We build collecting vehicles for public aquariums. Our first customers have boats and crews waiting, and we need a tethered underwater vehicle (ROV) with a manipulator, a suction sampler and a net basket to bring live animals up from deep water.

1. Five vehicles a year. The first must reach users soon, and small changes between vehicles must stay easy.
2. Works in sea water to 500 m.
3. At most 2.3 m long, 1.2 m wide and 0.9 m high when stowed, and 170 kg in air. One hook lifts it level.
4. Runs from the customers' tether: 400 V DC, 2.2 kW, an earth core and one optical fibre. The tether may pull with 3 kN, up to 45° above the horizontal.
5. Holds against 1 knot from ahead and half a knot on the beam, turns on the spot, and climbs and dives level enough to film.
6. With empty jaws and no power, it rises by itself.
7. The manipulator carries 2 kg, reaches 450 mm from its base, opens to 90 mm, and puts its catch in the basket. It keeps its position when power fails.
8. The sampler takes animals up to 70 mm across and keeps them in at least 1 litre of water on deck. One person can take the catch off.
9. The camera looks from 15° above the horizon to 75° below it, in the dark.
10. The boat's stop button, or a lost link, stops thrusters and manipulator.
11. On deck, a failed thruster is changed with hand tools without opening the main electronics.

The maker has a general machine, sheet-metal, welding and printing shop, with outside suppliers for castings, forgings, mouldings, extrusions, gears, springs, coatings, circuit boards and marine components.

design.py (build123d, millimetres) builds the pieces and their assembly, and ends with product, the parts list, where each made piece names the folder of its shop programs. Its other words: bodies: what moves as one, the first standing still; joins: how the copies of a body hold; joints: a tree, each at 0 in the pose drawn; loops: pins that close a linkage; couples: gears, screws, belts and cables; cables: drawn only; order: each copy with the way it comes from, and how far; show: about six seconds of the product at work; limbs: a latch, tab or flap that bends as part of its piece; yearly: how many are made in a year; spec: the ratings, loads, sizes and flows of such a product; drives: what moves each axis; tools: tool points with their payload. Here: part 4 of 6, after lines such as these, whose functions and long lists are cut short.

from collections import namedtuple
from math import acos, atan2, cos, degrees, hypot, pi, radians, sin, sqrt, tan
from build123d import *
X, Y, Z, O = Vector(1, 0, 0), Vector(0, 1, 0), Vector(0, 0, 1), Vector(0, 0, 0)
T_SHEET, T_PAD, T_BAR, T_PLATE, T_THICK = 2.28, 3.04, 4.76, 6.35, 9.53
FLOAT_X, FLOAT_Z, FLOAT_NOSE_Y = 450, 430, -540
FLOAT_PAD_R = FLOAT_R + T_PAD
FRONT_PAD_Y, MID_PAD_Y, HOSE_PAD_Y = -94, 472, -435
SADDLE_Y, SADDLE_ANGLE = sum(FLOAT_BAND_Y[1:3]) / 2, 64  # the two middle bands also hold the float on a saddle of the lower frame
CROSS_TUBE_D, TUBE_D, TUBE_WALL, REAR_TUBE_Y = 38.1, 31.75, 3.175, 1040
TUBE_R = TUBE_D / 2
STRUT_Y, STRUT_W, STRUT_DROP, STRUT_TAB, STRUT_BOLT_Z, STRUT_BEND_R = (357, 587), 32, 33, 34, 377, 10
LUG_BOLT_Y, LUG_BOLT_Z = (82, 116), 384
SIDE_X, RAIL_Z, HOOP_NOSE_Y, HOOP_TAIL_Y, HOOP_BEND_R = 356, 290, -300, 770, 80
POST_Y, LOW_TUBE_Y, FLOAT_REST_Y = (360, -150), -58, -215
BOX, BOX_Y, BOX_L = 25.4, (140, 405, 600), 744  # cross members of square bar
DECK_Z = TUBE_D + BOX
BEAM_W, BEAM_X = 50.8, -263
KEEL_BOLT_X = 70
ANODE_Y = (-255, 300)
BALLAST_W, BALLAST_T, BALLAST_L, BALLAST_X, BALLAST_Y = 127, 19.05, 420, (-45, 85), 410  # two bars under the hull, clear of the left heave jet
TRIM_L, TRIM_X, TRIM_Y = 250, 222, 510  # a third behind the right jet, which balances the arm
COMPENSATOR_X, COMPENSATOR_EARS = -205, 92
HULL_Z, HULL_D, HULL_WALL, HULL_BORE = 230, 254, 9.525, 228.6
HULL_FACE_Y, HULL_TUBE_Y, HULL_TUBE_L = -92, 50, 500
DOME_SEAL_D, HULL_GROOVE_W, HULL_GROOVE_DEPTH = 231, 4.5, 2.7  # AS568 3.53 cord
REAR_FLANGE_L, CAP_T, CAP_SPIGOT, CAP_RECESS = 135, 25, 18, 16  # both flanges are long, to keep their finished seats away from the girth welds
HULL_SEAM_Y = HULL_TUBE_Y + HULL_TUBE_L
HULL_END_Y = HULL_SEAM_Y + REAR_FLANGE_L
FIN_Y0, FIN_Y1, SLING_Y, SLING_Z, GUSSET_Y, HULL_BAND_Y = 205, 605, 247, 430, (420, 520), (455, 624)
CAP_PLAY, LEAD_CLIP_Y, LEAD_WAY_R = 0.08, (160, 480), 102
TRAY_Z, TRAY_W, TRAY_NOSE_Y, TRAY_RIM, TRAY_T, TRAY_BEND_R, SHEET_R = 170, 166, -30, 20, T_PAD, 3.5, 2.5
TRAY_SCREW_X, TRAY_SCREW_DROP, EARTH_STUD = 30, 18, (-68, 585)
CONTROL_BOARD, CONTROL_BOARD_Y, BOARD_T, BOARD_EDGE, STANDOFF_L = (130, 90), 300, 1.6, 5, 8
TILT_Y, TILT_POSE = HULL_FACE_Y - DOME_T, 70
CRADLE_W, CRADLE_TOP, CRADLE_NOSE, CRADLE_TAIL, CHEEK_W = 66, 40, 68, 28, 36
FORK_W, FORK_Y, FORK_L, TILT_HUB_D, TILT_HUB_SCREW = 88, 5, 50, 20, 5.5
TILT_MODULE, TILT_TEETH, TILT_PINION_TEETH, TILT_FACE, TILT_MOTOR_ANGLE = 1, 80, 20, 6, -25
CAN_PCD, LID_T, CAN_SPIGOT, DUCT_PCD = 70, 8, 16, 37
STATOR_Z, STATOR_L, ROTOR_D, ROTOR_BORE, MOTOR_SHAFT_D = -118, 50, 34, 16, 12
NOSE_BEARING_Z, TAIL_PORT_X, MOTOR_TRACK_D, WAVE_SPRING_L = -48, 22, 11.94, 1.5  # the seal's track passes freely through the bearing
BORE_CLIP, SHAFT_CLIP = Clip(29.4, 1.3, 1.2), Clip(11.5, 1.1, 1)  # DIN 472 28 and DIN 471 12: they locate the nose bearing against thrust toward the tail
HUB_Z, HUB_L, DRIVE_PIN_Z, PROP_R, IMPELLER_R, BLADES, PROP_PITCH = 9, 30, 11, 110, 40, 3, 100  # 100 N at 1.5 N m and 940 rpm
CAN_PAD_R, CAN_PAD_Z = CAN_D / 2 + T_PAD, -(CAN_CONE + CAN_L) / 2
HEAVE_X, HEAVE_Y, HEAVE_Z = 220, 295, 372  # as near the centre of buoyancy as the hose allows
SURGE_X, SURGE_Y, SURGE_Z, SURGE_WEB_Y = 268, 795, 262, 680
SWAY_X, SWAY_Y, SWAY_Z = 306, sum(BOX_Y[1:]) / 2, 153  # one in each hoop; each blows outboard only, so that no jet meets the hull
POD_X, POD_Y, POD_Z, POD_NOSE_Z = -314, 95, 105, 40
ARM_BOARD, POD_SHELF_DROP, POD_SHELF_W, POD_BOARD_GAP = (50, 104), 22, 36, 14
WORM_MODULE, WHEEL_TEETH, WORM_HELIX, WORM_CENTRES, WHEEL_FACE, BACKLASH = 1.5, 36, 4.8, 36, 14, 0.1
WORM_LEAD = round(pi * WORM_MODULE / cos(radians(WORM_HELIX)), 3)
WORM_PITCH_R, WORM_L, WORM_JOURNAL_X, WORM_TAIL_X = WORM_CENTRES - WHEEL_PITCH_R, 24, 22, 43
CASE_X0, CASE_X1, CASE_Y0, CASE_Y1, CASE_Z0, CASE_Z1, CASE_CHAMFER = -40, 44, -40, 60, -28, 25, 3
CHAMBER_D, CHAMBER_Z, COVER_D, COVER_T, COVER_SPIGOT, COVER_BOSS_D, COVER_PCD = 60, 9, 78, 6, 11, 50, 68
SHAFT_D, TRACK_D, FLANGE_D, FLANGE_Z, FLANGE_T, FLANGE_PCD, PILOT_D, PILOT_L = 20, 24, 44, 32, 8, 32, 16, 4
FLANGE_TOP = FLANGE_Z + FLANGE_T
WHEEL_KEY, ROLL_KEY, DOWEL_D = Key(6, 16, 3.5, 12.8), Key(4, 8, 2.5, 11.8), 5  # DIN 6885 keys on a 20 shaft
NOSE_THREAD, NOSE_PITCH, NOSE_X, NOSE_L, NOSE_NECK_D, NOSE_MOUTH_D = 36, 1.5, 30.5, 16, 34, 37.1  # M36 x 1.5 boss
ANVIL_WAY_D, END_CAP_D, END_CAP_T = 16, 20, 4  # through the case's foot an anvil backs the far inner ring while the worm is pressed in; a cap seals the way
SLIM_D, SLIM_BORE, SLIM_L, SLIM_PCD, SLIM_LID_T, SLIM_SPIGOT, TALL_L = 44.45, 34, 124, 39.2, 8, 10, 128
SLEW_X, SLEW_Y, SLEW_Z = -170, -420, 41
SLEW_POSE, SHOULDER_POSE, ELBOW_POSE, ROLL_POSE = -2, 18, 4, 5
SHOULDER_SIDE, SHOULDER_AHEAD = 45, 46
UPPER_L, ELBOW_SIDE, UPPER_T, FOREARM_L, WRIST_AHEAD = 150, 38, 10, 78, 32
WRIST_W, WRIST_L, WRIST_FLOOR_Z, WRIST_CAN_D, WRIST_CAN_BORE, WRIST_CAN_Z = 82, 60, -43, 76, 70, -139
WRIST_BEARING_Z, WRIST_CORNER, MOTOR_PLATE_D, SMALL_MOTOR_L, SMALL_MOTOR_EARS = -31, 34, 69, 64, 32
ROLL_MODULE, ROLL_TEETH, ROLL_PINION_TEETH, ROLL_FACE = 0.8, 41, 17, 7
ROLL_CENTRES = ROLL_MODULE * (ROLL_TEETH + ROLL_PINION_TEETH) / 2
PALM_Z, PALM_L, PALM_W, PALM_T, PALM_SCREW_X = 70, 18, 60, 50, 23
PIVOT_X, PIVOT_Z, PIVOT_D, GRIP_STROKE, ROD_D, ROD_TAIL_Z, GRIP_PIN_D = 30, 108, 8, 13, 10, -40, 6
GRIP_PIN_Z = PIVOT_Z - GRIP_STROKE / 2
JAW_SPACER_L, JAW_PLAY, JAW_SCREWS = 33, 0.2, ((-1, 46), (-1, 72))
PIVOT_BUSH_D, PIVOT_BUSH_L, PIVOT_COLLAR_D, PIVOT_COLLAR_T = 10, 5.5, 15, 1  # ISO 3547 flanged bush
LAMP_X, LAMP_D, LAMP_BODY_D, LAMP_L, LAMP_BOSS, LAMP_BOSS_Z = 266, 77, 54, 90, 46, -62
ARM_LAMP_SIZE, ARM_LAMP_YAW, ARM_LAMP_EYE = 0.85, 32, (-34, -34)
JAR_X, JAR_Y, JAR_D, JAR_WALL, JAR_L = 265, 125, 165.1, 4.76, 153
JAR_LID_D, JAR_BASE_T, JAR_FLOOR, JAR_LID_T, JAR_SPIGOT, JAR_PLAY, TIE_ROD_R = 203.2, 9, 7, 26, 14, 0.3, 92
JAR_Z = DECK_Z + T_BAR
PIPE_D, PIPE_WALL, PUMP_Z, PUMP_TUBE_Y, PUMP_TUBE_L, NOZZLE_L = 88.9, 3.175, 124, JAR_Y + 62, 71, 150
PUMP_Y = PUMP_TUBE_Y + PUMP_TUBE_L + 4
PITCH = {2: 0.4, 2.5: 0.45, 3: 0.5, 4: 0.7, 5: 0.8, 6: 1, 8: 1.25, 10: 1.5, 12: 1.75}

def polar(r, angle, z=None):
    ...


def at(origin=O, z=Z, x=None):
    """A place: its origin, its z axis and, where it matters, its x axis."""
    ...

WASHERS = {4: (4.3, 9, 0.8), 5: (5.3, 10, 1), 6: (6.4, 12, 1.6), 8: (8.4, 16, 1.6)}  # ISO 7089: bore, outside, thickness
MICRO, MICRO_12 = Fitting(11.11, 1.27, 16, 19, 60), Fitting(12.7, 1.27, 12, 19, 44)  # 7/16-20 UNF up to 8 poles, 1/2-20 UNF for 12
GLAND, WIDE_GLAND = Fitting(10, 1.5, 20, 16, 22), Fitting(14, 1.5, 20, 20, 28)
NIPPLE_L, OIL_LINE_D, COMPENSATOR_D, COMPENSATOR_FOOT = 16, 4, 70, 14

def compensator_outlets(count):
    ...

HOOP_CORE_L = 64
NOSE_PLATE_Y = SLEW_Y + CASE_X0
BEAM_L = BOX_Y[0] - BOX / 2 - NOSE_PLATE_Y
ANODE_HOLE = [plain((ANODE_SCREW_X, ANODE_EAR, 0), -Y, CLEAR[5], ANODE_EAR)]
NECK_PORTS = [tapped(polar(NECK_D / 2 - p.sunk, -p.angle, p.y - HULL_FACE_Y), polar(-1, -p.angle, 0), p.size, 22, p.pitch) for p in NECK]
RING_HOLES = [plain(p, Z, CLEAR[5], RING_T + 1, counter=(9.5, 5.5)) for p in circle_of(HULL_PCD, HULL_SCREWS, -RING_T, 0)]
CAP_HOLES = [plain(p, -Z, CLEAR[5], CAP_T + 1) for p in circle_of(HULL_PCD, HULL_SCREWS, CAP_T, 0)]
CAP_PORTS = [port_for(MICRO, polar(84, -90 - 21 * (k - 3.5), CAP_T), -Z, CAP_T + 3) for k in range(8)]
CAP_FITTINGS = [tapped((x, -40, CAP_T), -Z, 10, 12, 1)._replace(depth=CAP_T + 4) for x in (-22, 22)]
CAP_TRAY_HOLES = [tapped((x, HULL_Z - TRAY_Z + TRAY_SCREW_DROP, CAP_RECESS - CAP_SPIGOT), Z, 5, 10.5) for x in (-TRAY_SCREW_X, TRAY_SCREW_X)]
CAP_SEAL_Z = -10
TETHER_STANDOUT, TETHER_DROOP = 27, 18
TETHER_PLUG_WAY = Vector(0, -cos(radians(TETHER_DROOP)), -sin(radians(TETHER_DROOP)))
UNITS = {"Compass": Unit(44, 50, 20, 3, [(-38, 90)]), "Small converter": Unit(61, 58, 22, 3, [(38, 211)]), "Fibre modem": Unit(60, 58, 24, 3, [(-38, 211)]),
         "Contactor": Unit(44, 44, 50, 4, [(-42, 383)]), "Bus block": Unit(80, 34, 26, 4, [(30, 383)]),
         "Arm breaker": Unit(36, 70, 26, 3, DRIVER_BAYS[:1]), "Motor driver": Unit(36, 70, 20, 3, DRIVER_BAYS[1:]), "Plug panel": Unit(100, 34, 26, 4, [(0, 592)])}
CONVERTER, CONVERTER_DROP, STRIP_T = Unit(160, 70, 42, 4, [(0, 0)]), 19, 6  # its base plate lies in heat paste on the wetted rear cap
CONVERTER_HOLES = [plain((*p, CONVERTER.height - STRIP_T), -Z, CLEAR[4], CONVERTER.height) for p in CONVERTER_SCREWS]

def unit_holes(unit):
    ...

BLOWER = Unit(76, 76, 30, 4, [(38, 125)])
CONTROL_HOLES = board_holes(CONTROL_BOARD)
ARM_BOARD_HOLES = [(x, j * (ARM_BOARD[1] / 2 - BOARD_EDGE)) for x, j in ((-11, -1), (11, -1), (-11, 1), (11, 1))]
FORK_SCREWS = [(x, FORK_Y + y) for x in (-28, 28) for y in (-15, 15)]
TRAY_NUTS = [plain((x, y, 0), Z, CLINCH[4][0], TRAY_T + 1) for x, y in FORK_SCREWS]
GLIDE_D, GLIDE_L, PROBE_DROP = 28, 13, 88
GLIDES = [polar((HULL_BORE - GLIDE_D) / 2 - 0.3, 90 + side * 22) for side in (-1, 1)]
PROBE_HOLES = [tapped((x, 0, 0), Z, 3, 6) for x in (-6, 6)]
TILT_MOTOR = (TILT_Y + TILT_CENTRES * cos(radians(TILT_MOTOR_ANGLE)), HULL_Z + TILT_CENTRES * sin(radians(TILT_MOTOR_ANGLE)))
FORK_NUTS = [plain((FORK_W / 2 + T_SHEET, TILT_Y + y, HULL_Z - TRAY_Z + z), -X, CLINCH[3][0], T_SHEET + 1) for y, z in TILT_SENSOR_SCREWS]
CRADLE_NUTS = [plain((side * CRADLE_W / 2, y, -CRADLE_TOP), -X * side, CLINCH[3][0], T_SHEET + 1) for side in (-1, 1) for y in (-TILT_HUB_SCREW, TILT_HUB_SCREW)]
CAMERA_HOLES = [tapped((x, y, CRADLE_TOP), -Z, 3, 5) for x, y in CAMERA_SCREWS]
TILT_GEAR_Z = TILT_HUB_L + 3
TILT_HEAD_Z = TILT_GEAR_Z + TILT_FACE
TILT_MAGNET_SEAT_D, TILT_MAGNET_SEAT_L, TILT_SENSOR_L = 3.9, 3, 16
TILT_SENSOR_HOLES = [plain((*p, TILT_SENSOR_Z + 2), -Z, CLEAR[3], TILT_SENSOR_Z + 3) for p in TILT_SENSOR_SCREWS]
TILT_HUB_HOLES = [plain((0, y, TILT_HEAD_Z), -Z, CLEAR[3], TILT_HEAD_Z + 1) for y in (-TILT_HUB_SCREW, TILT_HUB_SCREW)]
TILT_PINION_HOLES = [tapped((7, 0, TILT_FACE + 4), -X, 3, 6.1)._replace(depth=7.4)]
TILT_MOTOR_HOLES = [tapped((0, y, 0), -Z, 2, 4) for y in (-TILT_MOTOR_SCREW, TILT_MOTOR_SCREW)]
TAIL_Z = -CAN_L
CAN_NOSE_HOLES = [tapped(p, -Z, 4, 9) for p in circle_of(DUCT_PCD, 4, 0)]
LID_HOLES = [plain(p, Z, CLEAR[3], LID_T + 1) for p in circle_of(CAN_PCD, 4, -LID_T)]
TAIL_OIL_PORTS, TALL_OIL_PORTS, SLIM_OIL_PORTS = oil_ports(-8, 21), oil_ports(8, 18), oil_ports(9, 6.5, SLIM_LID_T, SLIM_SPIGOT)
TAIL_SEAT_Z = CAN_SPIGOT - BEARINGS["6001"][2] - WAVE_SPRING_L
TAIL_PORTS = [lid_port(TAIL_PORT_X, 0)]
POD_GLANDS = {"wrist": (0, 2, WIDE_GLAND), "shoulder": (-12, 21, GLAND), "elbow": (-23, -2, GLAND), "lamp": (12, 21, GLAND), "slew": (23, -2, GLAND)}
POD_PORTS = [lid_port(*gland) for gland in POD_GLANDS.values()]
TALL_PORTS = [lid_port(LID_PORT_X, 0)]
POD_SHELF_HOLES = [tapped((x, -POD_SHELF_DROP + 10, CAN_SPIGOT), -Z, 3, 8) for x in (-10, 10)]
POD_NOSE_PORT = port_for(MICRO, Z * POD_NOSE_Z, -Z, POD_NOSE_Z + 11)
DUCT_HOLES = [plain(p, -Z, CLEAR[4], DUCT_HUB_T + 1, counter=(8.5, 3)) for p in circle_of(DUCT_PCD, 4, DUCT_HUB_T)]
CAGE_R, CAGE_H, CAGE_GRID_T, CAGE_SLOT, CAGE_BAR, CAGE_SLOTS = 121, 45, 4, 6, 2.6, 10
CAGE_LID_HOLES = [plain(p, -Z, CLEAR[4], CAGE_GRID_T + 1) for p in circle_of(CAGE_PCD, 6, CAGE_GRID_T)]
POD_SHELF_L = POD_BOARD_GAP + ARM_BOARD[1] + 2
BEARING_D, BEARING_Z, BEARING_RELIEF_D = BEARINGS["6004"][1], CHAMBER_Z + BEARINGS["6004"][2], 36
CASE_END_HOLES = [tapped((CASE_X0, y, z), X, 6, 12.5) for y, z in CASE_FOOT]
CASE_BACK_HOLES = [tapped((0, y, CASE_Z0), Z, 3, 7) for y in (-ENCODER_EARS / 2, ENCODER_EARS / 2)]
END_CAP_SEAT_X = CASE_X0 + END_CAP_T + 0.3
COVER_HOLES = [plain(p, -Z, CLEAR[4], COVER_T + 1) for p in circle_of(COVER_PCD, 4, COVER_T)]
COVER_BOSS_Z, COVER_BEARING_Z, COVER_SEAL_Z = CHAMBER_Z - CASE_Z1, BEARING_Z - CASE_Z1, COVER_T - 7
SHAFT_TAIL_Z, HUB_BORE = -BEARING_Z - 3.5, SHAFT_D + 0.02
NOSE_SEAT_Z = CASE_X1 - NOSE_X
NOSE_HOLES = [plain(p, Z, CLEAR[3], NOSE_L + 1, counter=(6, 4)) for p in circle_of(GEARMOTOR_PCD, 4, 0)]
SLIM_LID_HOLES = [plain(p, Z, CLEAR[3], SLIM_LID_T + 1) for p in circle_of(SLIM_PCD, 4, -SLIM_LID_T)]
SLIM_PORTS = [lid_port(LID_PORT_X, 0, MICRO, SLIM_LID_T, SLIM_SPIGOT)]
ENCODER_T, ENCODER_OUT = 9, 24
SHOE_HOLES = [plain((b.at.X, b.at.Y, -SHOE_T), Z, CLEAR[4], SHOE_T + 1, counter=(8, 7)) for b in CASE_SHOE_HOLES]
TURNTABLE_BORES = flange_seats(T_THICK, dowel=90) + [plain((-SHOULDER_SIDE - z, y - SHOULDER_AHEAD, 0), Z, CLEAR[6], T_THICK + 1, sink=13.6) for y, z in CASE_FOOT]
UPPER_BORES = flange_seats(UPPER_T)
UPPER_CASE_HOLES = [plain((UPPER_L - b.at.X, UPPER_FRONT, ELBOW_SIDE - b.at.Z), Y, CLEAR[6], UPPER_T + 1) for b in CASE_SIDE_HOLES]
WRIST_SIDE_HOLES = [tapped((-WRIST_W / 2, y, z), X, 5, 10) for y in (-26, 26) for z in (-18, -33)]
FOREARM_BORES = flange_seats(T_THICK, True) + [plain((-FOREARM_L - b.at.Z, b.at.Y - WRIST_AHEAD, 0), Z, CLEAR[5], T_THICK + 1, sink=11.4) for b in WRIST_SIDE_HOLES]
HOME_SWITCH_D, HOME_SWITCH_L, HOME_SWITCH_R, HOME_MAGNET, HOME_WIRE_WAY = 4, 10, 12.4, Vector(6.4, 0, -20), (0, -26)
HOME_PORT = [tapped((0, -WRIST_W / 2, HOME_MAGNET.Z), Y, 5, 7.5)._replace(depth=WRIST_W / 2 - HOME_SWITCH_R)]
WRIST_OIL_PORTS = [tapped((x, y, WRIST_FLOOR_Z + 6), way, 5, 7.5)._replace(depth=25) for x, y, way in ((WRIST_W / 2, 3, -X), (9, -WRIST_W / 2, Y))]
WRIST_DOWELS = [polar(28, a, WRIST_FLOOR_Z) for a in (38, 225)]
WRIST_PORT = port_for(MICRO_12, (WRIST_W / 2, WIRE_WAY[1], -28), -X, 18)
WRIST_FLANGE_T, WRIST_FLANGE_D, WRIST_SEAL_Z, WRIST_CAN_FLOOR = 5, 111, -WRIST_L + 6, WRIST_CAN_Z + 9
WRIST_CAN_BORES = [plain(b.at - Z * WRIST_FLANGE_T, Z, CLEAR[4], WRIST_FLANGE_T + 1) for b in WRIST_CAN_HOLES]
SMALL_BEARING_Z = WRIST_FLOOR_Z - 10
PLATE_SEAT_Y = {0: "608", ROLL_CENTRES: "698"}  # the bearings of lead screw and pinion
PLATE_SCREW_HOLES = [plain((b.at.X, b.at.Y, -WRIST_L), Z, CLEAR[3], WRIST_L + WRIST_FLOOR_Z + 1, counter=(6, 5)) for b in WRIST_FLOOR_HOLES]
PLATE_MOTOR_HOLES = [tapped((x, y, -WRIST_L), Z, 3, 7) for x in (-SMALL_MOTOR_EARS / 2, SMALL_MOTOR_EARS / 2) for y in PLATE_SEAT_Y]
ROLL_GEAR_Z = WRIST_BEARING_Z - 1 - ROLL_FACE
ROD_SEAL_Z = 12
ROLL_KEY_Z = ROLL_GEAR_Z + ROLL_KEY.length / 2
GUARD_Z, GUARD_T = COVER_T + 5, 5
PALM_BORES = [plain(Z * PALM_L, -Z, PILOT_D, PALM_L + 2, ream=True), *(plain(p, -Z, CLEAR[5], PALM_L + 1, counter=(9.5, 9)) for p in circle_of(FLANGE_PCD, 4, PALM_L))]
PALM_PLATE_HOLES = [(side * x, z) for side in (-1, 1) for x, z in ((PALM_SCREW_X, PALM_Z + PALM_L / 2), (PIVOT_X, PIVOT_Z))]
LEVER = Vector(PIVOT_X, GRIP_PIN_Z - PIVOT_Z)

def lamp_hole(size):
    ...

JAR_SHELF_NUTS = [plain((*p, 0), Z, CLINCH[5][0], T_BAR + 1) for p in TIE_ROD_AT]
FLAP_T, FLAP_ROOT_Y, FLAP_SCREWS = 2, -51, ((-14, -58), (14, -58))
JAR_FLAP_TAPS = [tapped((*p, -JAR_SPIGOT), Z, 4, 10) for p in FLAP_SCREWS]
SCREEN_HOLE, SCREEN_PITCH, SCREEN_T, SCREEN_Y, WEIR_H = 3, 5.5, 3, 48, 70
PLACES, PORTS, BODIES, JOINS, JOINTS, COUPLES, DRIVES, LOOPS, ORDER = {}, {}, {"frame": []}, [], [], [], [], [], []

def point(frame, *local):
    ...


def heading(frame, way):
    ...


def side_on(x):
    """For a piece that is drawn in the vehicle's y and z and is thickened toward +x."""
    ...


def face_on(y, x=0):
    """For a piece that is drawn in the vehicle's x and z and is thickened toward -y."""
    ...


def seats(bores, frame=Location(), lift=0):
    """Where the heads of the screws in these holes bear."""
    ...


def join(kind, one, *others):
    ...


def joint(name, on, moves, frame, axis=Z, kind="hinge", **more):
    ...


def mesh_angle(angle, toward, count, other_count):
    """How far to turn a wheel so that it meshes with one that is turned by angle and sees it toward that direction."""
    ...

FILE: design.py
class Bench:
    """A group that is built aside. Places and ways are given in its own frame."""

    def __init__(self, name, frame=Location(), body="frame"):
        self.name, self.frame, self.body, self.steps = name, frame, body, []

    def copy(self, piece, place=Location(), body=None):
        PLACES.setdefault(piece, []).append(self.frame * place)
        name = f"{piece}-{len(PLACES[piece])}"
        BODIES.setdefault(body or self.body, []).append(name)
        return name

    def step(self, copies, way=None, travel=0, **more):
        self.steps.append({"put": copies, **({"from": tuple(heading(self.frame, way)), "travel": travel} if way else {}), **more})

    def put(self, piece, place=Location(), way=None, travel=0, body=None, **more):
        name = self.copy(piece, place, body)
        self.step([name], way, travel, **more)
        return name

    def screws(self, piece, places, body=None, travel=None, then=()):
        """Fasteners, each of which comes along its own axis, after the moves in then. Screws in tapped metal are set with thread locker."""
        travel = travel or int(piece.rpartition("x")[2]) + 4
        if then:
            return [self.put(piece, place, body=body, path=[tuple(heading(self.frame * place, Z * travel)), *then]) for place in places]
        return [self.put(piece, place, heading(place, Z), travel, body) for place in places]

    def washers(self, size, places, travel=5):
        """On plastics; gives the places on top of them."""
        self.screws(f"Washer M{size}", places, travel=travel)
        return [place * Pos(0, 0, WASHERS[size][2]) for place in places]

    def bolts(self, size, length, places, grip, then=(), washers=(), head_then=()):
        nuts = [place * at(Z * -grip, -Z) for place in places]
        self.screws(f"Cap screw M{size}x{length}", self.washers(size, places) if "head" in washers else places, then=head_then)
        self.screws(f"Lock nut M{size}", self.washers(size, nuts, length - grip + 3) if "nut" in washers else nuts, travel=length - grip + 3, then=then)

    def connectors(self, name, bores, frame=Location(), piece="Connector", fitting=MICRO):
        self.screws(piece, seats(bores, frame), travel=fitting.thread + 4)
        PORTS[name] = [self.frame * place for place in seats(bores, frame)]

    def angle_connectors(self, name, bores, leads, frame=Location(), piece="Angle connector"):
        """Each is clocked toward its lead by the choice of its sealing washer."""
        places = [at(seat.position, heading(seat, Z), lead - heading(seat, Z) * lead.dot(heading(seat, Z))) for seat, lead in zip(seats(bores, frame), leads)]
        self.screws(piece, places, travel=MICRO.thread + 4)
        PORTS[name] = [self.frame * place for place in places]

    def oil_fittings(self, name, bores):
        feed, bleed = seats(bores)
        self.screws("Oil nipple", [feed], travel=10)
        self.screws("Sealing plug", [bleed], travel=10)
        PORTS[name + " oil"] = [self.frame * feed * Pos(0, 0, NIPPLE_L)]

    def bearing(self, number, place, way, travel, turning, housing=None):
        inner, outer = self.copy(f"Inner ring {number}", place, turning), self.copy(f"Outer ring {number}", place)
        self.step([inner, outer], way, travel)
        if housing:
            join("press", outer, housing)
        return inner

    def o_ring(self, size, place):
        return self.put(f"O-ring {size}", place, in_place="opened")

    def take(self, other, way=None, travel=0, **more):
        ORDER.append({"group": other.name, "steps": other.steps})
        self.step(["@" + other.name], way, travel, **more)


SIDES, HANDS = (-1, 1), ("left", "right")
vehicle = Bench("vehicle")

# The lower frame: TIG welded in a jig, then powder coated
frame = Bench("lower frame")
hoops, sides = [], [Bench("left side"), Bench("right side")]
for side, bench in zip(SIDES, sides):
    hoops.append(bench.put("Side hoop", Pos(side * SIDE_X, 0, 0)))
    join("weld", hoops[-1], *(bench.put("Post", at((side * SIDE_X, y, (RAIL_Z + TUBE_R) / 2), Y, Z), -Y, y - HOOP_NOSE_Y + 30) for y in POST_Y))
frame.take(sides[0])
low_tube = frame.put("Low cross tube", Pos(0, LOW_TUBE_Y, TUBE_R) * Rot(90, 0, 0), X, 20)
frame.take(sides[1], X, 20)
join("weld", low_tube, *hoops)
members = [frame.put("Cross member", Pos(0, y, DECK_Z - BOX / 2), Z, 20) for y in BOX_Y]
for hoop in hoops:
    join("weld", hoop, *members)
beam = frame.put("Arm beam", at((BEAM_X, NOSE_PLATE_Y + BEAM_L / 2, DECK_Z - BOX / 2), Z, Y), Z, 40)
join("weld", beam, low_tube, members[0], frame.put("Nose plate", face_on(NOSE_PLATE_Y), -Y, 20))


def web(piece, root, tip, y, holder):
    """A web from one tube's axis (x, z) toward another's."""
    way = Vector(tip[0] - root[0], 0, tip[1] - root[1]).normalized()
    name = frame.put(piece, at((root[0], y - T_THICK / 2, root[1]), Y, way), way, 20)
    join("weld", name, holder)
    return name


def can_pad(bench, unit, holder):
    name = bench.put("Can pad", unit * Pos(0, 0, CAN_PAD_Z), -heading(unit, X), 30)
    join("weld", name, holder)
    return name


def float_pad(side, y, dip=0):
    return at((side * FLOAT_X, y, FLOAT_Z), -Y * side, -X * side) * Rot(0, 0, dip)


HEAVE = [at((side * HEAVE_X, HEAVE_Y, HEAVE_Z), Z, -X * side) for side in SIDES]
SURGE = [at((side * SURGE_X, SURGE_Y, SURGE_Z), Y, (side * (SIDE_X - SURGE_X), 0, RAIL_Z - SURGE_Z)) for side in SIDES]
SWAY = [at((side * SWAY_X, SWAY_Y, SWAY_Z), X * side, -Z) for side in SIDES]
PUMP = at((JAR_X, PUMP_Y, PUMP_Z), -Y, -Z)
POD = at((POD_X, POD_Y, POD_Z), Y, (-SIDE_X - POD_X, 0, TUBE_R - POD_Z))
surge_pads, saddles = [], []
for side, hoop, unit in zip(SIDES, hoops, SURGE):
    web("Float rest", (side * SIDE_X, RAIL_Z), (side * FLOAT_X, FLOAT_Z), FLOAT_REST_Y, hoop)
    saddle_web = web("Saddle web", (side * SIDE_X, RAIL_Z), (side * FLOAT_X, FLOAT_Z), SADDLE_Y, hoop)
    saddles.append(frame.put("Short pad", float_pad(side, SADDLE_Y, SADDLE_ANGLE), Z, 30))
    join("weld", saddles[-1], saddle_web)
    surge_pads.append(can_pad(frame, unit, web("Surge web", (side * SIDE_X, RAIL_Z), (side * SURGE_X, SURGE_Z), SURGE_WEB_Y, hoop)))
pod_pad = can_pad(frame, POD, web("Pod web", (-SIDE_X, TUBE_R), (POD_X, POD_Z), POD_Y + CAN_PAD_Z, hoops[0]))
pump_web = frame.put("Pump web", face_on(BOX_Y[1] - BOX / 2, JAR_X), Z, 30)
join("weld", pump_web, members[1])
pump_pad = can_pad(frame, PUMP, pump_web)
sway_pads = []
for side, unit in zip(SIDES, SWAY):
    sway_boom = frame.put("Sway boom", side_on(side * (SWAY_X + CAN_PAD_Z) - T_THICK / 2), Z, 40)
    join("weld", sway_boom, *members[1:])
    sway_pads.append(can_pad(frame, unit, sway_boom))
JAR_SHELF = Pos(JAR_X, JAR_Y, DECK_Z)
jar_shelf = frame.put("Jar shelf", JAR_SHELF, Z, 20)
join("weld", jar_shelf, members[0])
vehicle.take(frame)
join("press", jar_shelf, *vehicle.screws("Clinch nut M5", seats(JAR_SHELF_NUTS, JAR_SHELF), travel=5))
for z in (TUBE_R, RAIL_Z):
    join("press", hoops[0], vehicle.put("Tube insert", at((-SIDE_X, HOOP_NOSE_Y, z), -Y), -Y, 15))
    vehicle.put("Hoop core", at((SIDE_X, HOOP_NOSE_Y, z), -Y, X), -Y, HOOP_CORE_L + 5)
for piece, x, middle in (*(("Ballast", x, BALLAST_Y) for x in BALLAST_X), ("Trim ballast", TRIM_X, TRIM_Y)):
    vehicle.put(piece, at((x, middle, TUBE_D - BALLAST_T), Z, Y), Y, BALLAST_L + 40)
    vehicle.screws("Cap screw M8x40", [Pos(x, y, DECK_Z) for y in BOX_Y[1:]])
for piece, y, count, turn_by in (("Arm compensator", BOX_Y[0], 4, 0), ("Thruster compensator", BOX_Y[2], 7, 180)):
    place = Pos(COMPENSATOR_X, y, DECK_Z) * Rot(0, 0, turn_by)
    vehicle.put(piece, place, Z, 30)
    vehicle.bolts(6, 50, [place * Pos(side * COMPENSATOR_EARS / 2, 0, COMPENSATOR_FOOT) for side in SIDES], COMPENSATOR_FOOT + BOX)
    PORTS[piece] = [place * outlet for outlet in compensator_outlets(count)]

for hoop, side, y in zip(hoops, SIDES, ANODE_Y):
    halves = [at((side * SIDE_X, y, RAIL_Z), Y, X * half) for half in SIDES]
    join("clamp", hoop, *(vehicle.put("Anode", half, heading(half, Y), 40) for half in halves))
    vehicle.screws("Cap screw M5x16", [place for half in halves for place in seats(ANODE_HOLE, half)])

# The hull's weldment. The flanges come to it finished; chill plugs that are bolted into both keep their seats round and cool
FRONT, REAR, CAP = (at((0, y, HULL_Z), Y, X) for y in (HULL_FACE_Y, HULL_SEAM_Y, HULL_END_Y))
hull = Bench("hull")
hull_tube = hull.put("Hull tube", at((0, HULL_TUBE_Y, HULL_Z), Y))
fin = hull.put("Fin", side_on(-T_THICK / 2), Z, 20)
rear_flange = hull.put("Rear flange", REAR, Y, 20)
join("weld", hull_tube, fin, rear_flange, hull.put("Front flange", FRONT, -Y, 20), hull.put("Yoke lug", side_on(-T_THICK / 2), Z, 20))
join("weld", rear_flange, fin)
for shell, y in zip((hull_tube, rear_flange), BOX_Y[::2]):
    join("weld", shell, hull.put("Keel", face_on(y - BOX / 2), -Z, 60))
heave_pads = []
for side, unit in zip(SIDES, HEAVE):
    for y in GUSSET_Y:
        join("weld", hull.put("Gusset", at((0, y + side * T_PLATE / 2, 0), -Y * side, X * side), Z, 60), hull_tube, fin)
    wing = hull.put("Wing", at((0, HEAVE_Y + side * T_THICK / 2, 0), -Y * side, X * side), X * side, 30)
    join("weld", wing, hull_tube)
    heave_pads.append(can_pad(hull, unit, wing))

# The neck's connectors go in first. Their leads run aft along the crown and hang out of the open stern
hull.angle_connectors("neck", NECK_PORTS[:-1], (Y - X, Y, Y, X + Y), FRONT)
tether_out = -heading(FRONT, NECK_PORTS[-1].along)
TETHER_SOCKET = at(point(FRONT, NECK_PORTS[-1].at), tether_out, TETHER_PLUG_WAY - tether_out * TETHER_PLUG_WAY.dot(tether_out))
TETHER_PLUG = TETHER_SOCKET * at(Z * TETHER_STANDOUT, X)
hull.step([hull.copy("Tether socket", TETHER_SOCKET), hull.copy("Tether plug", TETHER_PLUG)], tether_out, 25)
for y in LEAD_CLIP_Y:
    join("glue", hull_tube, hull.put("Lead clip", at((0, y, HULL_Z), -Y, X), path=[(0, 0, -20), (0, HULL_END_Y + 20 - y, 0)]))

# The tray with its electrics, built on the rear cap
tray = Bench("tray")
TRAY = Pos(0, 0, TRAY_Z - TRAY_T)
tray_sheet = tray.put("Tray", TRAY)
join("press", tray_sheet, *tray.screws("Clinch nut M4", seats(TRAY_NUTS, TRAY), travel=5))
FOOT = at((0, TRAY_NOSE_Y - TRAY_T / 2, HULL_Z), -Y, X)
for x, drop in GLIDES:
    tray.put("Tray glide", FOOT * Pos(x, -drop), -Y, 10)
    tray.bolts(5, 25, [FOOT * Pos(x, -drop, GLIDE_L)], GLIDE_L + TRAY_T, washers=["head"])
PROBE = FOOT * Pos(0, -PROBE_DROP)
tray.put("Leak probe", PROBE, -Y, 10)
tray.screws("Button screw M3x8", seats(PROBE_HOLES, PROBE, TRAY_T))
for name, unit in {**UNITS, "Blower": BLOWER}.items():
    for x, y in unit.places:
        tray.put(name, Pos(x, y, TRAY_Z), Z, 30)
        tray.screws(f"Button screw M{unit.screw}x{2 * unit.screw + 2}", seats(unit_holes(unit), Pos(x, y, TRAY_Z), TRAY_T))


def mount_board(bench, piece, place, holes, sheet):
    """A board on four press-in standoffs; place is its middle on the sheet's far face."""
    join("press", sheet, *(bench.put("Standoff", place * Pos(*p), -heading(place, Z), 12) for p in holes))
    bench.put(piece, place * Pos(0, 0, STANDOFF_L), heading(place, Z), 10)
    bench.screws("Button screw M3x6", [place * Pos(*p, STANDOFF_L + BOARD_T) for p in holes])


mount_board(tray, "Control board", TRAY * Pos(0, CONTROL_BOARD_Y), CONTROL_HOLES, tray_sheet)
EARTH_LUG = Pos(*EARTH_STUD, TRAY_Z)
tray.screws("Cap screw M4x12", [EARTH_LUG * at(Z * -TRAY_T, -Z)])
tray.put("Earth lug", EARTH_LUG, Z, 12)
tray.put("Lock nut M4", EARTH_LUG * Pos(0, 0, 1.3), Z, 12)
fork = Bench("fork", Pos(0, 0, TRAY_Z))
join("press", fork.put("Fork"), *fork.screws("Clinch nut M3", [at(b.at + b.along * T_SHEET, b.along) for b in FORK_NUTS], travel=5))
tray.take(fork, Z, 30)
tray.screws("Button screw M4x10", [Pos(*p, TRAY_Z + T_SHEET) for p in FORK_SCREWS])
TILT = Pos(0, TILT_Y, HULL_Z) * Rot(TILT_POSE, 0, 0)
TILT_DRIVE = at((-FORK_W / 2, *TILT_MOTOR), -X, Z)
TILT_PINION = at((-FORK_W / 2, *TILT_MOTOR), -X, Y) * Rot(0, 0, mesh_angle(270 - TILT_POSE, -TILT_MOTOR_ANGLE, TILT_TEETH, TILT_PINION_TEETH))
tilt_motor = [tray.copy("Tilt motor", TILT_DRIVE), tray.copy("Tilt motor shaft", TILT_PINION, "tilt pinion")]
tray.step(tilt_motor, X, 22)
tray.screws("Cap screw M2x6", seats(TILT_MOTOR_HOLES, TILT_DRIVE, T_SHEET))
pinion_place = TILT_PINION * Pos(0, 0, CRADLE_W / 2 + TILT_GEAR_Z - FORK_W / 2)
tilt_pinion = tray.put("Tilt pinion", pinion_place, -X, 20, "tilt pinion")
tray.screws("Set screw M3x4", seats(TILT_PINION_HOLES, pinion_place, -1.5), "tilt pinion")
camera = Bench("camera", TILT, "camera")
join("press", camera.put("Cradle", Pos(0, 0, CRADLE_TOP)), *camera.screws("Clinch nut M3", [Pos(0, 0, CRADLE_TOP) * at(b.at + b.along * T_SHEET, b.along) for b in CRADLE_NUTS], travel=5))
camera.put("Camera", way=-Z, travel=70)
camera.screws("Button screw M3x6", seats(CAMERA_HOLES, lift=T_SHEET))
tray.take(camera, -Y, 90)
tilt_hubs = []
for side, piece in zip(SIDES, ("Tilt gear", "Tilt stub")):
    place = TILT * at((side * CRADLE_W / 2, 0, 0), X * side, -Z * side)
    tilt_hubs.append(tray.put(piece, place, X * side, 30, "camera"))
    tray.screws("Cap screw M3x30", seats(TILT_HUB_HOLES, place), "camera")
join("press", tilt_hubs[1], tray.put("Tilt magnet", place * Pos(0, 0, TILT_HEAD_Z - TILT_MAGNET_SEAT_L), X, 10, "camera"))
TILT_SENSOR = at((FORK_W / 2 + T_SHEET, TILT_Y, HULL_Z), X, Y)
tray.put("Tilt sensor", TILT_SENSOR, X, 25)
tray.screws("Cap screw M3x20", seats(TILT_SENSOR_HOLES, TILT_SENSOR))
joint("camera tilt", "frame", "camera", TILT, X, range=[-95, 15])
joint("tilt pinion", "frame", "tilt pinion", TILT_DRIVE, -Z)
COUPLES.append({"follows": "tilt pinion", "drive": "camera tilt", "ratio": -TILT_TEETH / TILT_PINION_TEETH, "between": [tilt_pinion, tilt_hubs[0]]})
DRIVES.append({"joint": "camera tilt", "by": tilt_motor, "rated": 0.8, "peak": 1.6, "speed": 20})
stern = Bench("rear cap")
rear_cap = stern.put("Rear cap", CAP)
CONVERTER_AT = CAP * at((0, CONVERTER_DROP, CAP_RECESS - CAP_SPIGOT), -Z, X)
stern.put("Main converter", CONVERTER_AT, -Y, 30)
stern.screws("Cap screw M4x45", seats(CONVERTER_HOLES, CONVERTER_AT))
tray.take(stern, Y, 60)
tray.screws("Cap screw M5x12", seats(CAP_TRAY_HOLES, CAP, TRAY_T), travel=34, then=[(0, 0, -120)])
join("press", rear_cap, tray.o_ring("222x3.53", CAP * Pos(0, 0, CAP_SEAL_Z)))  # it grips by being stretched into its groove
tray.connectors("cap", CAP_PORTS, CAP)
for piece, place in zip(("Relief valve", "Depth sensor"), seats(CAP_FITTINGS, CAP)):
    tray.screws(piece, [place], travel=14)
hull.take(tray, Y, 900)  # 130 short of home, the neck's leads are plugged into the panel on the tray's tail
hull.screws("Cap screw M5x35", seats(CAP_HOLES, CAP))
hull.put("O-ring 228x3.53", FRONT * Pos(0, 0, HULL_GROOVE_DEPTH / 2), -Y, 100)
hull.put("Dome", at((0, HULL_FACE_Y, HULL_Z), -Y), -Y, 110)
hull.put("Dome ring", FRONT, -Y, 130)
hull.screws("Cap screw M5x25", seats(RING_HOLES, FRONT))
for shell, y in zip((hull_tube, rear_flange), HULL_BAND_Y):
    join("clamp", hull.put("Hull band", at((0, y, HULL_Z), Y, X), in_place="opened"), shell)


def strap_can(unit, can, pad, flipped=False):
    for z in (-45, 45):
        join("clamp", vehicle.put("Can band", unit * Pos(0, 0, CAN_PAD_Z + z) * Rot(180 * flipped, 0, 0), in_place="opened"), can, pad)


def close_can(bench, lid, place, travel, holes=LID_HOLES, size="60x2", spigot=CAN_SPIGOT):
    """Puts the O-ring on a lid that has been built up, and screws the lid on."""
    lid.o_ring(size, Pos(0, 0, spigot / 2))
    bench.take(lid, -heading(place, Z), travel)
    bench.screws("Cap screw M3x14", seats(holes, place))


def motor_unit(name, unit, pad, propeller, duct, lead, *path):
    """It runs full of oil at the compensator's pressure, so its lip seal bears 0.5 bar at any depth. Its cable leaves toward lead."""
    pump = propeller == "Impeller"
    bench, body, tail = Bench(name + " unit", unit), name + " rotor", at(Z * TAIL_Z, Z, -heading(unit.inverse(), lead))
    can = bench.put("Motor can")
    rings = [bench.bearing("6001", Pos(0, 0, NOSE_BEARING_Z), -Z, 115, body, can)]
    bench.put("Bore circlip", Pos(0, 0, NOSE_BEARING_Z - BORE_CLIP.t), in_place="opened")
    stator = bench.put("Pump stator" if pump else "Stator", Pos(0, 0, STATOR_Z), -Z, 100)
    spindle = Bench(name + " spindle", unit, body)
    shaft, rotor = spindle.put("Motor shaft"), spindle.put("Pump rotor" if pump else "Rotor", Pos(0, 0, STATOR_Z), -Z, 80)
    spindle.body = bench.body
    rings.append(spindle.bearing("6001", Pos(0, 0, TAIL_Z + CAN_SPIGOT - 8), -Z, 12, body))
    bench.take(spindle, -Z, 210)
    bench.put("Shaft circlip", Pos(0, 0, NOSE_BEARING_Z + 8), body=body, in_place="opened")  # pushed down a fitting sleeve that covers the seal's track
    lid = Bench(name + " tail", unit * tail)
    lid.put("Tail cap")
    lid.put("Wave spring", Pos(0, 0, TAIL_SEAT_Z), Z, 14)
    lid.oil_fittings(name, TAIL_OIL_PORTS)
    lid.angle_connectors(name, TAIL_PORTS, [-X])
    close_can(bench, lid, tail, 25)
    join("press", can, bench.put("Lip seal 12", at(O, -Z), Z, 60))
    join("press", shaft, *rings, bench.put("Drive pin", at((-12, 0, DRIVE_PIN_Z), X), X, 25, body))
    if duct:
        bench.put(duct, way=Z, travel=60)
        bench.screws("Button screw M4x12", seats(DUCT_HOLES))
    if pump:
        bench.put("Pump guard", way=Z, travel=60)
        bench.screws("Button screw M4x8", seats(CAN_NOSE_HOLES, lift=T_SHEET))
    bench.put(propeller, Pos(0, 0, HUB_Z), Z, 50, body)
    bench.put("Washer M8", Pos(0, 0, HUB_Z + HUB_L), Z, 14, body)
    bench.screws("Spinner" if duct == "Heave cage" else "Cap nut", [Pos(0, 0, HUB_Z + HUB_L + WASHERS[8][2])], body, 12)
    if duct == "Heave cage":
        bench.put("Cage lid", Pos(0, 0, CAGE_H), Z, 60)
        bench.screws("Button screw M4x12", seats(CAGE_LID_HOLES, Pos(0, 0, CAGE_H)))
    join("glue", stator, can)
    join("glue", rotor, shaft)
    vehicle.take(bench, path=[tuple(move) for move in path])
    strap_can(unit, can, pad, pump)
    joint(name, "frame", body, unit)
    DRIVES.append({"joint": name, "by": [stator, rotor], **({"rated": 0.8, "peak": 1.6, "speed": 18000} if pump else {"rated": 1.6, "peak": 3.2, "speed": 9000})})


vehicle.take(hull, Z, 400)
for side in SIDES:
    vehicle.bolts(8, 45, [at((side * KEEL_BOLT_X, BOX_Y[0] - BOX / 2 - T_THICK, DECK_Z - BOX / 2), -Y)], T_THICK + BOX)
    vehicle.bolts(8, 45, [at((side * KEEL_BOLT_X, BOX_Y[2] + BOX / 2, DECK_Z - BOX / 2), Y)], T_THICK + BOX, then=[(side * 45, 0, 28), (0, 300, 0)])
for side, hand, heave, heave_pad, surge, surge_pad in zip(SIDES, HANDS, HEAVE, heave_pads, SURGE, surge_pads):
    motor_unit(hand + " heave", heave, heave_pad, hand.capitalize() + " propeller", "Heave cage", Y, X * side * 10, Z * 220)
    motor_unit(hand + " surge", surge, surge_pad, hand.capitalize() + " propeller", "Duct", -heading(surge, X), Y * 200)
for side, hand, unit, pad in zip(SIDES, HANDS, SWAY, sway_pads):
    motor_unit(hand + " sway", unit, pad, hand.capitalize() + " propeller", "Sway duct", Y, X * side * 260)  # out sideways, between the hoop's tubes
motor_unit("pump", PUMP, pump_pad, "Impeller", None, -X, Z * 25)

# The pod with the arm's drivers
pod, POD_CAP = Bench("pod", POD), Pos(0, 0, TAIL_Z)
pod_can, pod_lid = pod.put("Pod can"), Bench("pod lid", POD * POD_CAP)
POD_SHELF = at((0, -POD_SHELF_DROP - T_SHEET, CAN_SPIGOT + POD_SHELF_L), Y, X)
ARM_BOARD_AT = POD_SHELF * Pos(0, ARM_BOARD[1] / 2 + 2)
pod_lid.put("Pod cap")
pod_shelf = pod_lid.put("Pod shelf", POD_SHELF, Z, 10)
pod_lid.screws("Button screw M3x8", seats(POD_SHELF_HOLES, lift=T_SHEET))
mount_board(pod_lid, "Arm board", ARM_BOARD_AT, ARM_BOARD_HOLES, pod_shelf)
for (name, (_, _, gland)), bore in zip(POD_GLANDS.items(), POD_PORTS):
    pod_lid.connectors("pod " + name, [bore], piece="Cable gland" if gland == GLAND else "Wide cable gland", fitting=gland)
pod.connectors("pod nose", [POD_NOSE_PORT])  # its lead reaches out of the can's mouth, where it gets its plug and meets the board
close_can(pod, pod_lid, POD_CAP, 145)
vehicle.take(pod, -heading(POD, X), 60)
strap_can(POD, pod_can, pod_pad)


def output_cover(name, frame, body, turning):
    """The cover with its bearing, lip seal and O-ring; frame lies on the face that it closes."""
    bench = Bench(name + " cover", frame, body)
    cover = bench.put("Output cover")
    ring = bench.bearing("6004", Pos(0, 0, COVER_BOSS_Z), -Z, 16, turning, cover)
    join("press", cover, bench.put("Lip seal 24", at(Z * COVER_T, -Z), Z, 12))
    bench.o_ring("56x2", Pos(0, 0, -COVER_SPIGOT / 2))
    return bench, ring


def worm_unit(name, unit, body, moves, angle, tall=False, lid_turn=0):
    """An oil-filled gear case on body; its output is turned by angle and belongs to moves."""
    bench, turned, worm_body = Bench(name + " unit", unit, body), Rot(0, 0, angle), name + " worm"
    axis = at((0, WORM_CENTRES, 0), X, -Y)
    worm_at, nose = axis * Rot(0, 0, angle * WHEEL_TEETH), axis * Pos(0, 0, NOSE_X)
    case = bench.put("Gear case")
    worm_rings = [bench.bearing("7000", axis * Pos(0, 0, -WORM_JOURNAL_X - 8), X, 85, worm_body)]
    output = Bench(name + " output", unit * turned, moves)
    shaft = output.put("Output shaft")
    cover, front_ring = output_cover(name, unit * Pos(0, 0, CASE_Z1), body, moves)
    output.take(cover, -Z, 65)
    output.put("Wheel key", at((SHAFT_D / 2 - WHEEL_KEY.seat, 0, 0), X, Z), X, 10)
    wheel = output.put("Worm wheel", way=-Z, travel=45)
    output.body = body
    back_ring = output.bearing("6004", Pos(0, 0, -BEARING_Z), -Z, 20, moves)
    output.put("Circlip", Pos(0, 0, -BEARING_Z - 1.2), body=moves, in_place="opened")
    join("glue", shaft, output.put("Encoder magnet", Pos(0, 0, SHAFT_TAIL_Z), -Z, 8, moves), output.put("Flange dowel", Pos(FLANGE_PCD / 2, 0, FLANGE_TOP - 6.5), Z, 10, moves))
    join("press", shaft, front_ring, back_ring)
    bench.take(output, Z, 55)
    bench.screws("Cap screw M4x12", seats(COVER_HOLES, Pos(0, 0, CASE_Z1)))
    worm_set = Bench(name + " worm set", unit, body)
    worm = worm_set.put("Worm", worm_at, body=worm_body)
    worm_rings.append(worm_set.bearing("7000", axis * Pos(0, 0, WORM_JOURNAL_X), X, 28, worm_body))
    bench.take(worm_set, X, 80, lead=WORM_LEAD, at=tuple(point(unit, 0, WORM_CENTRES, 0)))  # the far inner ring stands on an anvil, so no force passes the balls
    join("press", case, bench.put("End cap", axis * Pos(0, 0, END_CAP_SEAT_X - END_CAP_T), -X, 10))  # the plate that is bolted on the foot keeps it in against the oil
    bench.put("Shim", axis * Pos(0, 0, WORM_JOURNAL_X + 8), X, 20)
    join("press", worm, *worm_rings)
    drive = Bench(name + " motor", unit * nose, body)
    can = drive.put("Tall can" if tall else "Slim can")
    motor = [drive.copy("Gearmotor", Pos(0, 0, NOSE_L)), drive.copy("Gearmotor shaft", Pos(0, 0, NOSE_L) * Rot(0, 0, angle * WHEEL_TEETH), worm_body)]
    drive.step(motor, Z, 135)
    drive.screws("Cap screw M3x16", seats(NOSE_HOLES))
    join("press", can, drive.o_ring("33x2", Pos(0, 0, NOSE_SEAT_Z - 2)))  # it grips by being stretched into the relief
    end = at(Z * (TALL_L if tall else SLIM_L), -Z, X) * Rot(0, 0, lid_turn)
    lid = Bench(name + " lid", unit * nose * end, body)
    lid.put("Tall lid" if tall else "Slim lid")
    lid.angle_connectors(name, TALL_PORTS if tall else SLIM_PORTS, [-X], piece="Signal connector")
    lid.oil_fittings(name, TALL_OIL_PORTS if tall else SLIM_OIL_PORTS)
    close_can(drive, lid, end, 25, *(() if tall else (SLIM_LID_HOLES, "30x2", SLIM_SPIGOT)))
    bench.take(drive, X, 25)  # screwed home to 30 N m with thread locker, ten times the motor's reaction
    PORTS[name + " encoder"] = [unit * at((ENCODER_OUT, 0, CASE_Z0 - ENCODER_T / 2), X)]
    bench.put("Encoder", at(Z * CASE_Z0, -Z, X), -Z, 10)
    bench.screws("Cap screw M3x10", seats(CASE_BACK_HOLES, lift=4))
    joint(worm_body, body, worm_body, unit * axis)
    DRIVES.append({"joint": name, "by": motor, "rated": 25, "peak": 40, "speed": 15, "brake": True})  # no brake is fitted: the worm locks itself
    COUPLES.append({"follows": worm_body, "drive": name, "ratio": -WHEEL_TEETH if tall else WHEEL_TEETH, "between": [worm, wheel]})
    return bench


SLEW = at((SLEW_X, SLEW_Y, SLEW_Z), Z, Y)
TURNTABLE = SLEW * Pos(0, 0, FLANGE_TOP) * Rot(0, 0, SLEW_POSE - 90)
SHOULDER = TURNTABLE * at((-SHOULDER_SIDE, -SHOULDER_AHEAD, T_THICK - CASE_X0), -X, Z)
UPPER = SHOULDER * Pos(0, 0, FLANGE_TOP) * Rot(0, 0, -SHOULDER_POSE)
ELBOW = UPPER * at((UPPER_L, 0, ELBOW_SIDE), -Z, -X)
FOREARM = ELBOW * Pos(0, 0, FLANGE_TOP) * Rot(0, 0, ELBOW_POSE)
WRIST = FOREARM * at((-FOREARM_L, -WRIST_AHEAD, T_THICK + WRIST_W / 2), -X, Z)
HAND = WRIST * Rot(0, 0, ROLL_POSE)
joint("slew", "frame", "turret", SLEW, range=[-10, 110])
joint("shoulder", "turret", "upper arm", SHOULDER, -Z, range=[-6, 96])
joint("elbow", "upper arm", "forearm", ELBOW, range=[-15, 105], after={"shoulder": 22})  # stowed, the wrist lies close to the shoulder's can: the controller gives the whole range once the shoulder is 22 out
joint("roll", "forearm", "hand", HAND)
joint("grip", "hand", "rod", HAND, kind="slide", range=[0, GRIP_STROKE])

slew = worm_unit("slew", SLEW, "frame", "turret", SLEW_POSE, lid_turn=180)
slew.put("Slew shoe", Pos(0, 0, CASE_Z0), -Z, 15)
slew.screws("Cap screw M4x12", seats(SHOE_HOLES, Pos(0, 0, CASE_Z0)))
vehicle.take(slew, Z, 80)
vehicle.screws("Cap screw M6x20", seats(CASE_END_HOLES, SLEW, T_THICK))
shoulder = worm_unit("shoulder", SHOULDER, "turret", "upper arm", -SHOULDER_POSE, tall=True)
shoulder.put("Turntable", SHOULDER.inverse() * TURNTABLE, -X, 15)
shoulder.screws("Countersunk screw M6x20", seats(CASE_END_HOLES, lift=T_THICK))
vehicle.take(shoulder, Z, 30)
vehicle.screws("Cap screw M5x16", seats(TURNTABLE_BORES[1:5], TURNTABLE), "turret", 23, [(60, 0, 0), (0, 0, 400)])
vehicle.put("Upper arm", UPPER, heading(UPPER, Z), 20, "upper arm")
vehicle.screws("Cap screw M5x16", seats(UPPER_BORES[1:5], UPPER), "upper arm")

# The wrist
wrist = Bench("wrist", WRIST, "forearm")
wrist_block = wrist.put("Wrist block")

join("press", wrist_block, wrist.put("Pinion bush", Pos(0, ROLL_CENTRES, WRIST_BEARING_Z), -Z, 35))
join("glue", wrist_block, *(wrist.put("Plate dowel", Pos(p) * Pos(0, 0, -6), -Z, 25) for p in WRIST_DOWELS))
HOME_SWITCH = at((0, -HOME_SWITCH_R, HOME_MAGNET.Z), -Y)
join("glue", wrist_block, wrist.put("Home switch", HOME_SWITCH, path=[tuple(heading(WRIST, move)) for move in (Y * 16, Z * 30)]))
wrist.screws("Sealing plug", seats(HOME_PORT), travel=10)
wrist.put("Forearm plate", WRIST.inverse() * FOREARM, -X, 15)
wrist.screws("Countersunk screw M5x16", seats(WRIST_SIDE_HOLES, lift=T_THICK))
spindle = Bench("roll spindle", HAND, "hand")
roll_shaft = spindle.put("Roll shaft")
join("glue", roll_shaft, spindle.put("Encoder magnet", at(HOME_MAGNET, X), X, 8))
join("press", roll_shaft, spindle.put("Sand guard", Pos(0, 0, GUARD_Z), -Z, 70))
cover, front_ring = output_cover("roll", WRIST, "forearm", "hand")
spindle.take(cover, -Z, 55)
spindle.put("Bearing spacer", Pos(0, 0, WRIST_BEARING_Z + 7), -Z, 35)
wrist.take(spindle, Z, 50)
wrist.screws("Cap screw M4x12", seats(COVER_HOLES))
join("press", roll_shaft, front_ring, wrist.bearing("6804", Pos(0, 0, WRIST_BEARING_Z), -Z, 45, "hand"))
ROLLED = Rot(0, 0, ROLL_POSE)
wrist.put("Roll key", ROLLED * at((SHAFT_D / 2 - ROLL_KEY.seat, 0, ROLL_KEY_Z), X, Z), body="hand", path=[tuple(heading(HAND, X * 2.7)), tuple(heading(HAND, Z * -40))])
roll_gear = wrist.put("Roll gear", ROLLED * Pos(0, 0, ROLL_GEAR_Z), -Z, 40, "hand")
wrist.put("Circlip", Pos(0, 0, ROLL_GEAR_Z - 1.2), body="hand", in_place="opened")
WRIST_PLUG = at(WRIST_PORT.at, X, -Z)
wrist.screws("Elbow connector", [WRIST_PLUG], travel=MICRO_12.thread + 4)
wrist.oil_fittings("wrist", WRIST_OIL_PORTS)
elbow = worm_unit("elbow", ELBOW, "upper arm", "forearm", ELBOW_POSE)
elbow.take(wrist, Z, 20)
elbow.screws("Countersunk screw M5x16", seats(FOREARM_BORES[1:5], ELBOW.inverse() * FOREARM), "forearm")
motors = Bench("wrist motors", WRIST, "forearm")
motor_plate, wrist_drives = motors.put("Motor plate"), []
PINION_AT = Pos(0, ROLL_CENTRES) * Rot(0, 0, mesh_angle(ROLL_POSE, 90, ROLL_TEETH, ROLL_PINION_TEETH))
for name, piece, body, place, y in (("Grip", "Lead screw", "lead screw", ROLLED, 0), ("Roll", "Roll pinion", "roll pinion", PINION_AT, ROLL_CENTRES)):
    small = Bench(body + " set", WRIST * place, "forearm")
    shaft = small.put(piece, body=body)
    join("press", shaft, small.bearing(PLATE_SEAT_Y[y], Pos(0, 0, SMALL_BEARING_Z), -Z, 18, body, motor_plate))
    small.put("Small circlip", Pos(0, 0, SMALL_BEARING_Z - 0.8), body=body, in_place="opened")
    motors.take(small, -Z, 55)
    motor = [motors.copy(name + " motor", Pos(0, y, -WRIST_L)), motors.copy(name + " motor shaft", place * at(Z * -WRIST_L, -Z, X), body)]
    motors.step(motor, -Z, 15)
    motors.screws("Cap screw M3x8", seats([b for b in PLATE_MOTOR_HOLES if b.at.Y == y], lift=3))
    wrist_drives.append((shaft, motor))
arm_end = Bench("arm end", WRIST, "forearm")
arm_end.take(elbow)
arm_end.take(motors, -Z, 55)
arm_end.screws("Cap screw M3x16", seats(PLATE_SCREW_HOLES))
wrist_can = Bench("wrist can", WRIST, "forearm")
wrist_can.put("Wrist can")
wrist_can.o_ring("72x2", Pos(0, 0, WRIST_SEAL_Z))
arm_end.take(wrist_can, -Z, 85)
arm_end.screws("Cap screw M4x12", seats(WRIST_CAN_BORES))
vehicle.take(arm_end, heading(UPPER, X), 200)
vehicle.screws("Cap screw M6x20", seats(UPPER_CASE_HOLES, UPPER), "upper arm")

# The claw
claw = Bench("claw", HAND, "hand")
push_rod = Bench("push rod", HAND, "rod")
grip_rod = push_rod.put("Grip rod")
push_rod.o_ring("7x1.5", Pos(0, 0, ROD_SEAL_Z))
claw.take(push_rod, Z, 125)
claw.put("Palm", Pos(0, 0, PALM_Z), Z, 50)
claw.screws("Cap screw M5x16", seats(PALM_BORES[1:], Pos(0, 0, PALM_Z)))
JAW_FACE = PALM_T / 2 - JAW_PLAY - PIVOT_COLLAR_T
JAWS = [Rot(0, 0, turn_by) * at((-PIVOT_X, 0, PIVOT_Z), -Y, X) for turn_by in (0, 180)]
fingers = []
for body, place in zip(("left jaw", "right jaw"), JAWS):
    jaw, inner = Bench(body, HAND * place, body), JAW_FACE - T_BAR - JAW_SPACER_L
    fingers.append(jaw.put("Finger", Pos(0, 0, JAW_FACE - T_BAR)))
    for p in JAW_SCREWS:
        jaw.put("Jaw spacer", Pos(*p, inner), -Z, 10)
    fingers.append(jaw.put("Finger", Pos(0, 0, inner - T_BAR), -Z, 10))
    for finger, z, way in zip(fingers[-2:], (JAW_FACE, inner - T_BAR), (Z, -Z)):
        jaw.screws("Button screw M4x12", [at((*p, z), way) for p in JAW_SCREWS])
        join("press", finger, jaw.put("Pivot bush", at(Z * z, way), way, 10))
    claw.take(jaw, -heading(place, X), 70)
    joint(body, "hand", body, HAND * place)
    LOOPS.append({"between": [body, "rod"], "type": "slot", "at": tuple(point(HAND, 0, 0, GRIP_PIN_Z)), "axis": tuple(heading(HAND, Y)), "along": tuple(heading(HAND * place, LEVER.normalized()))})
join("glue", grip_rod, claw.put("Grip pin", at((0, -22.5, GRIP_PIN_Z), Y), -Y, 55, "rod"))
for place in JAWS:
    claw.put("Pivot post", place * Pos(0, 0, -PALM_T / 2), heading(place, Z), 55)
    claw.put("Pivot washer", place * Pos(0, 0, -JAW_FACE - PIVOT_COLLAR_T), -heading(place, Z), 10)
for side in SIDES:
    place = at((0, side * PALM_T / 2, 0), Y * side, -X * side)
    claw.put("Palm plate", place, Y * side, 15)
    claw.screws("Button screw M4x12", [place * Pos(*p, T_BAR) for p in PALM_PLATE_HOLES])
vehicle.steps += claw.steps
(lead_screw, grip_motor), (roll_pinion, roll_motor) = wrist_drives
joint("roll pinion", "forearm", "roll pinion", WRIST * PINION_AT)
joint("lead screw", "forearm", "lead screw", HAND)
COUPLES += [{"follows": "roll pinion", "drive": "roll", "ratio": -ROLL_TEETH / ROLL_PINION_TEETH, "between": [roll_pinion, roll_gear]},
            {"follows": "lead screw", "drive": "grip", "ratio": -360 / PITCH[6], "between": [lead_screw, grip_rod]}]
DRIVES += [{"joint": "roll", "by": roll_motor, "rated": 4, "peak": 6, "speed": 60},
           {"joint": "grip", "by": grip_motor, "rated": 500, "peak": 700, "speed": 3.2, "brake": True, "with": "roll"}]  # no brake is fitted: the lead screw locks itself


def lamp(place, way, piece="Lamp", body="frame"):
    vehicle.step([vehicle.copy(piece, place, body), vehicle.copy(piece + " glass", place, body)], way, 60)
    return place


LAMP_PLATE = ELBOW * at((CASE_X0, 0, 0), -X, Z)
vehicle.put("Arm lamp plate", LAMP_PLATE, heading(LAMP_PLATE, Z), 20, "upper arm")
vehicle.screws("Cap screw M6x12", seats([b for b in CASE_END_HOLES if b.at.Z > 0], ELBOW, T_BAR), "upper arm")
ARM_LAMP = lamp(LAMP_PLATE * at((*ARM_LAMP_EYE, T_BAR + LAMP_BOSS * ARM_LAMP_SIZE), polar(1, ARM_LAMP_YAW - 90, 0), -Z) * Pos(0, 0, -LAMP_BOSS_Z * ARM_LAMP_SIZE),
                heading(LAMP_PLATE, Z), "Arm lamp", "upper arm")
vehicle.screws("Cap screw M6x16", seats(lamp_hole(ARM_LAMP_SIZE), ARM_LAMP, T_BAR), "upper arm")

# The sample jar
JAR = Pos(JAR_X, JAR_Y, JAR_Z)
LID = Pos(0, 0, JAR_BASE_T + JAR_L)
jar = Bench("jar", JAR)
jar_base = jar.put("Jar base")
jar_wall = jar.put("Jar", Pos(0, 0, JAR_BASE_T), Z, 20)
pump_tube = jar.put("Pump tube", at((0, PUMP_TUBE_Y - JAR_Y, PUMP_Z - JAR_Z), Y), Y, 60)
join("glue", jar_wall, jar_base, pump_tube)  # gap-filling acrylic cement, which also seals the screen's edges to the wall
join("glue", jar_base, jar.put("Screen", at((0, SCREEN_Y + SCREEN_T, JAR_BASE_T + JAR_FLOOR), -Y, X), Z, JAR_L))
jar_lid = Bench("jar lid", JAR * LID)
lid = jar_lid.put("Jar lid")
join("press", lid, jar_lid.o_ring("151x3.53", Pos(0, 0, -JAR_SPIGOT / 2)))  # it grips by being stretched into its groove
flap = jar_lid.put("Flap", Pos(0, 0, -JAR_SPIGOT - FLAP_T), -Z, 10)
jar_lid.screws("Button screw M4x10", seats(JAR_FLAP_TAPS, lift=FLAP_T))
jar.take(jar_lid, Z, 30)
# The flap bends open under the pump's suction, and keeps the catch in when the pump stops
LIMBS = [{"name": "flap", "of": flap, "box": [[-50, FLAP_ROOT_Y, -1], [50, 50, FLAP_T + 1]], "at": tuple(point(JAR * LID, 0, FLAP_ROOT_Y, -JAR_SPIGOT - FLAP_T / 2)), "axis": [-1, 0, 0], "range": [0, 70]}]

# The three yokes that carry the floats
front_yoke, mid_pads = Bench("front yoke"), []
front_tube = front_yoke.put("Cross tube", Pos(0, 0, FLOAT_Z) * Rot(90, 0, 0))
front_pads = [front_yoke.put("Long pad", float_pad(side, FRONT_PAD_Y), X * side, 20) for side in SIDES]
join("weld", front_tube, *front_pads, front_yoke.put("Yoke tab", side_on(T_THICK / 2), -Z, 30))
vehicle.take(front_yoke, Z, 80)
vehicle.bolts(8, 30, [at((T_THICK / 2 + T_PLATE, y, LUG_BOLT_Z), X) for y in LUG_BOLT_Y], T_THICK + T_PLATE)
for side, name in zip(SIDES, ("left yoke", "right yoke")):
    yoke = Bench(name)
    mid_pads.append(yoke.put("Long pad", float_pad(side, MID_PAD_Y)))
    struts = [yoke.put("Strut", at((side * (FLOAT_X - FLOAT_PAD_R), y, FLOAT_Z - T_PLATE / 2), Z, -X * side), -X * side, 20) for y in STRUT_Y]
    join("weld", mid_pads[-1], *struts)
    vehicle.take(yoke, Z, 100)
vehicle.bolts(6, 30, [at((T_THICK / 2 + T_PLATE, y, STRUT_BOLT_Z), X) for y in STRUT_Y], T_THICK + 2 * T_PLATE, then=[(0, 30, 10), (0, 0, 150)],
              head_then=[(0, 30, 10), (0, 0, 150)])  # between strut and gusset, clear of the heave cage

# Lamps on the front cross tube
LAMPS = []
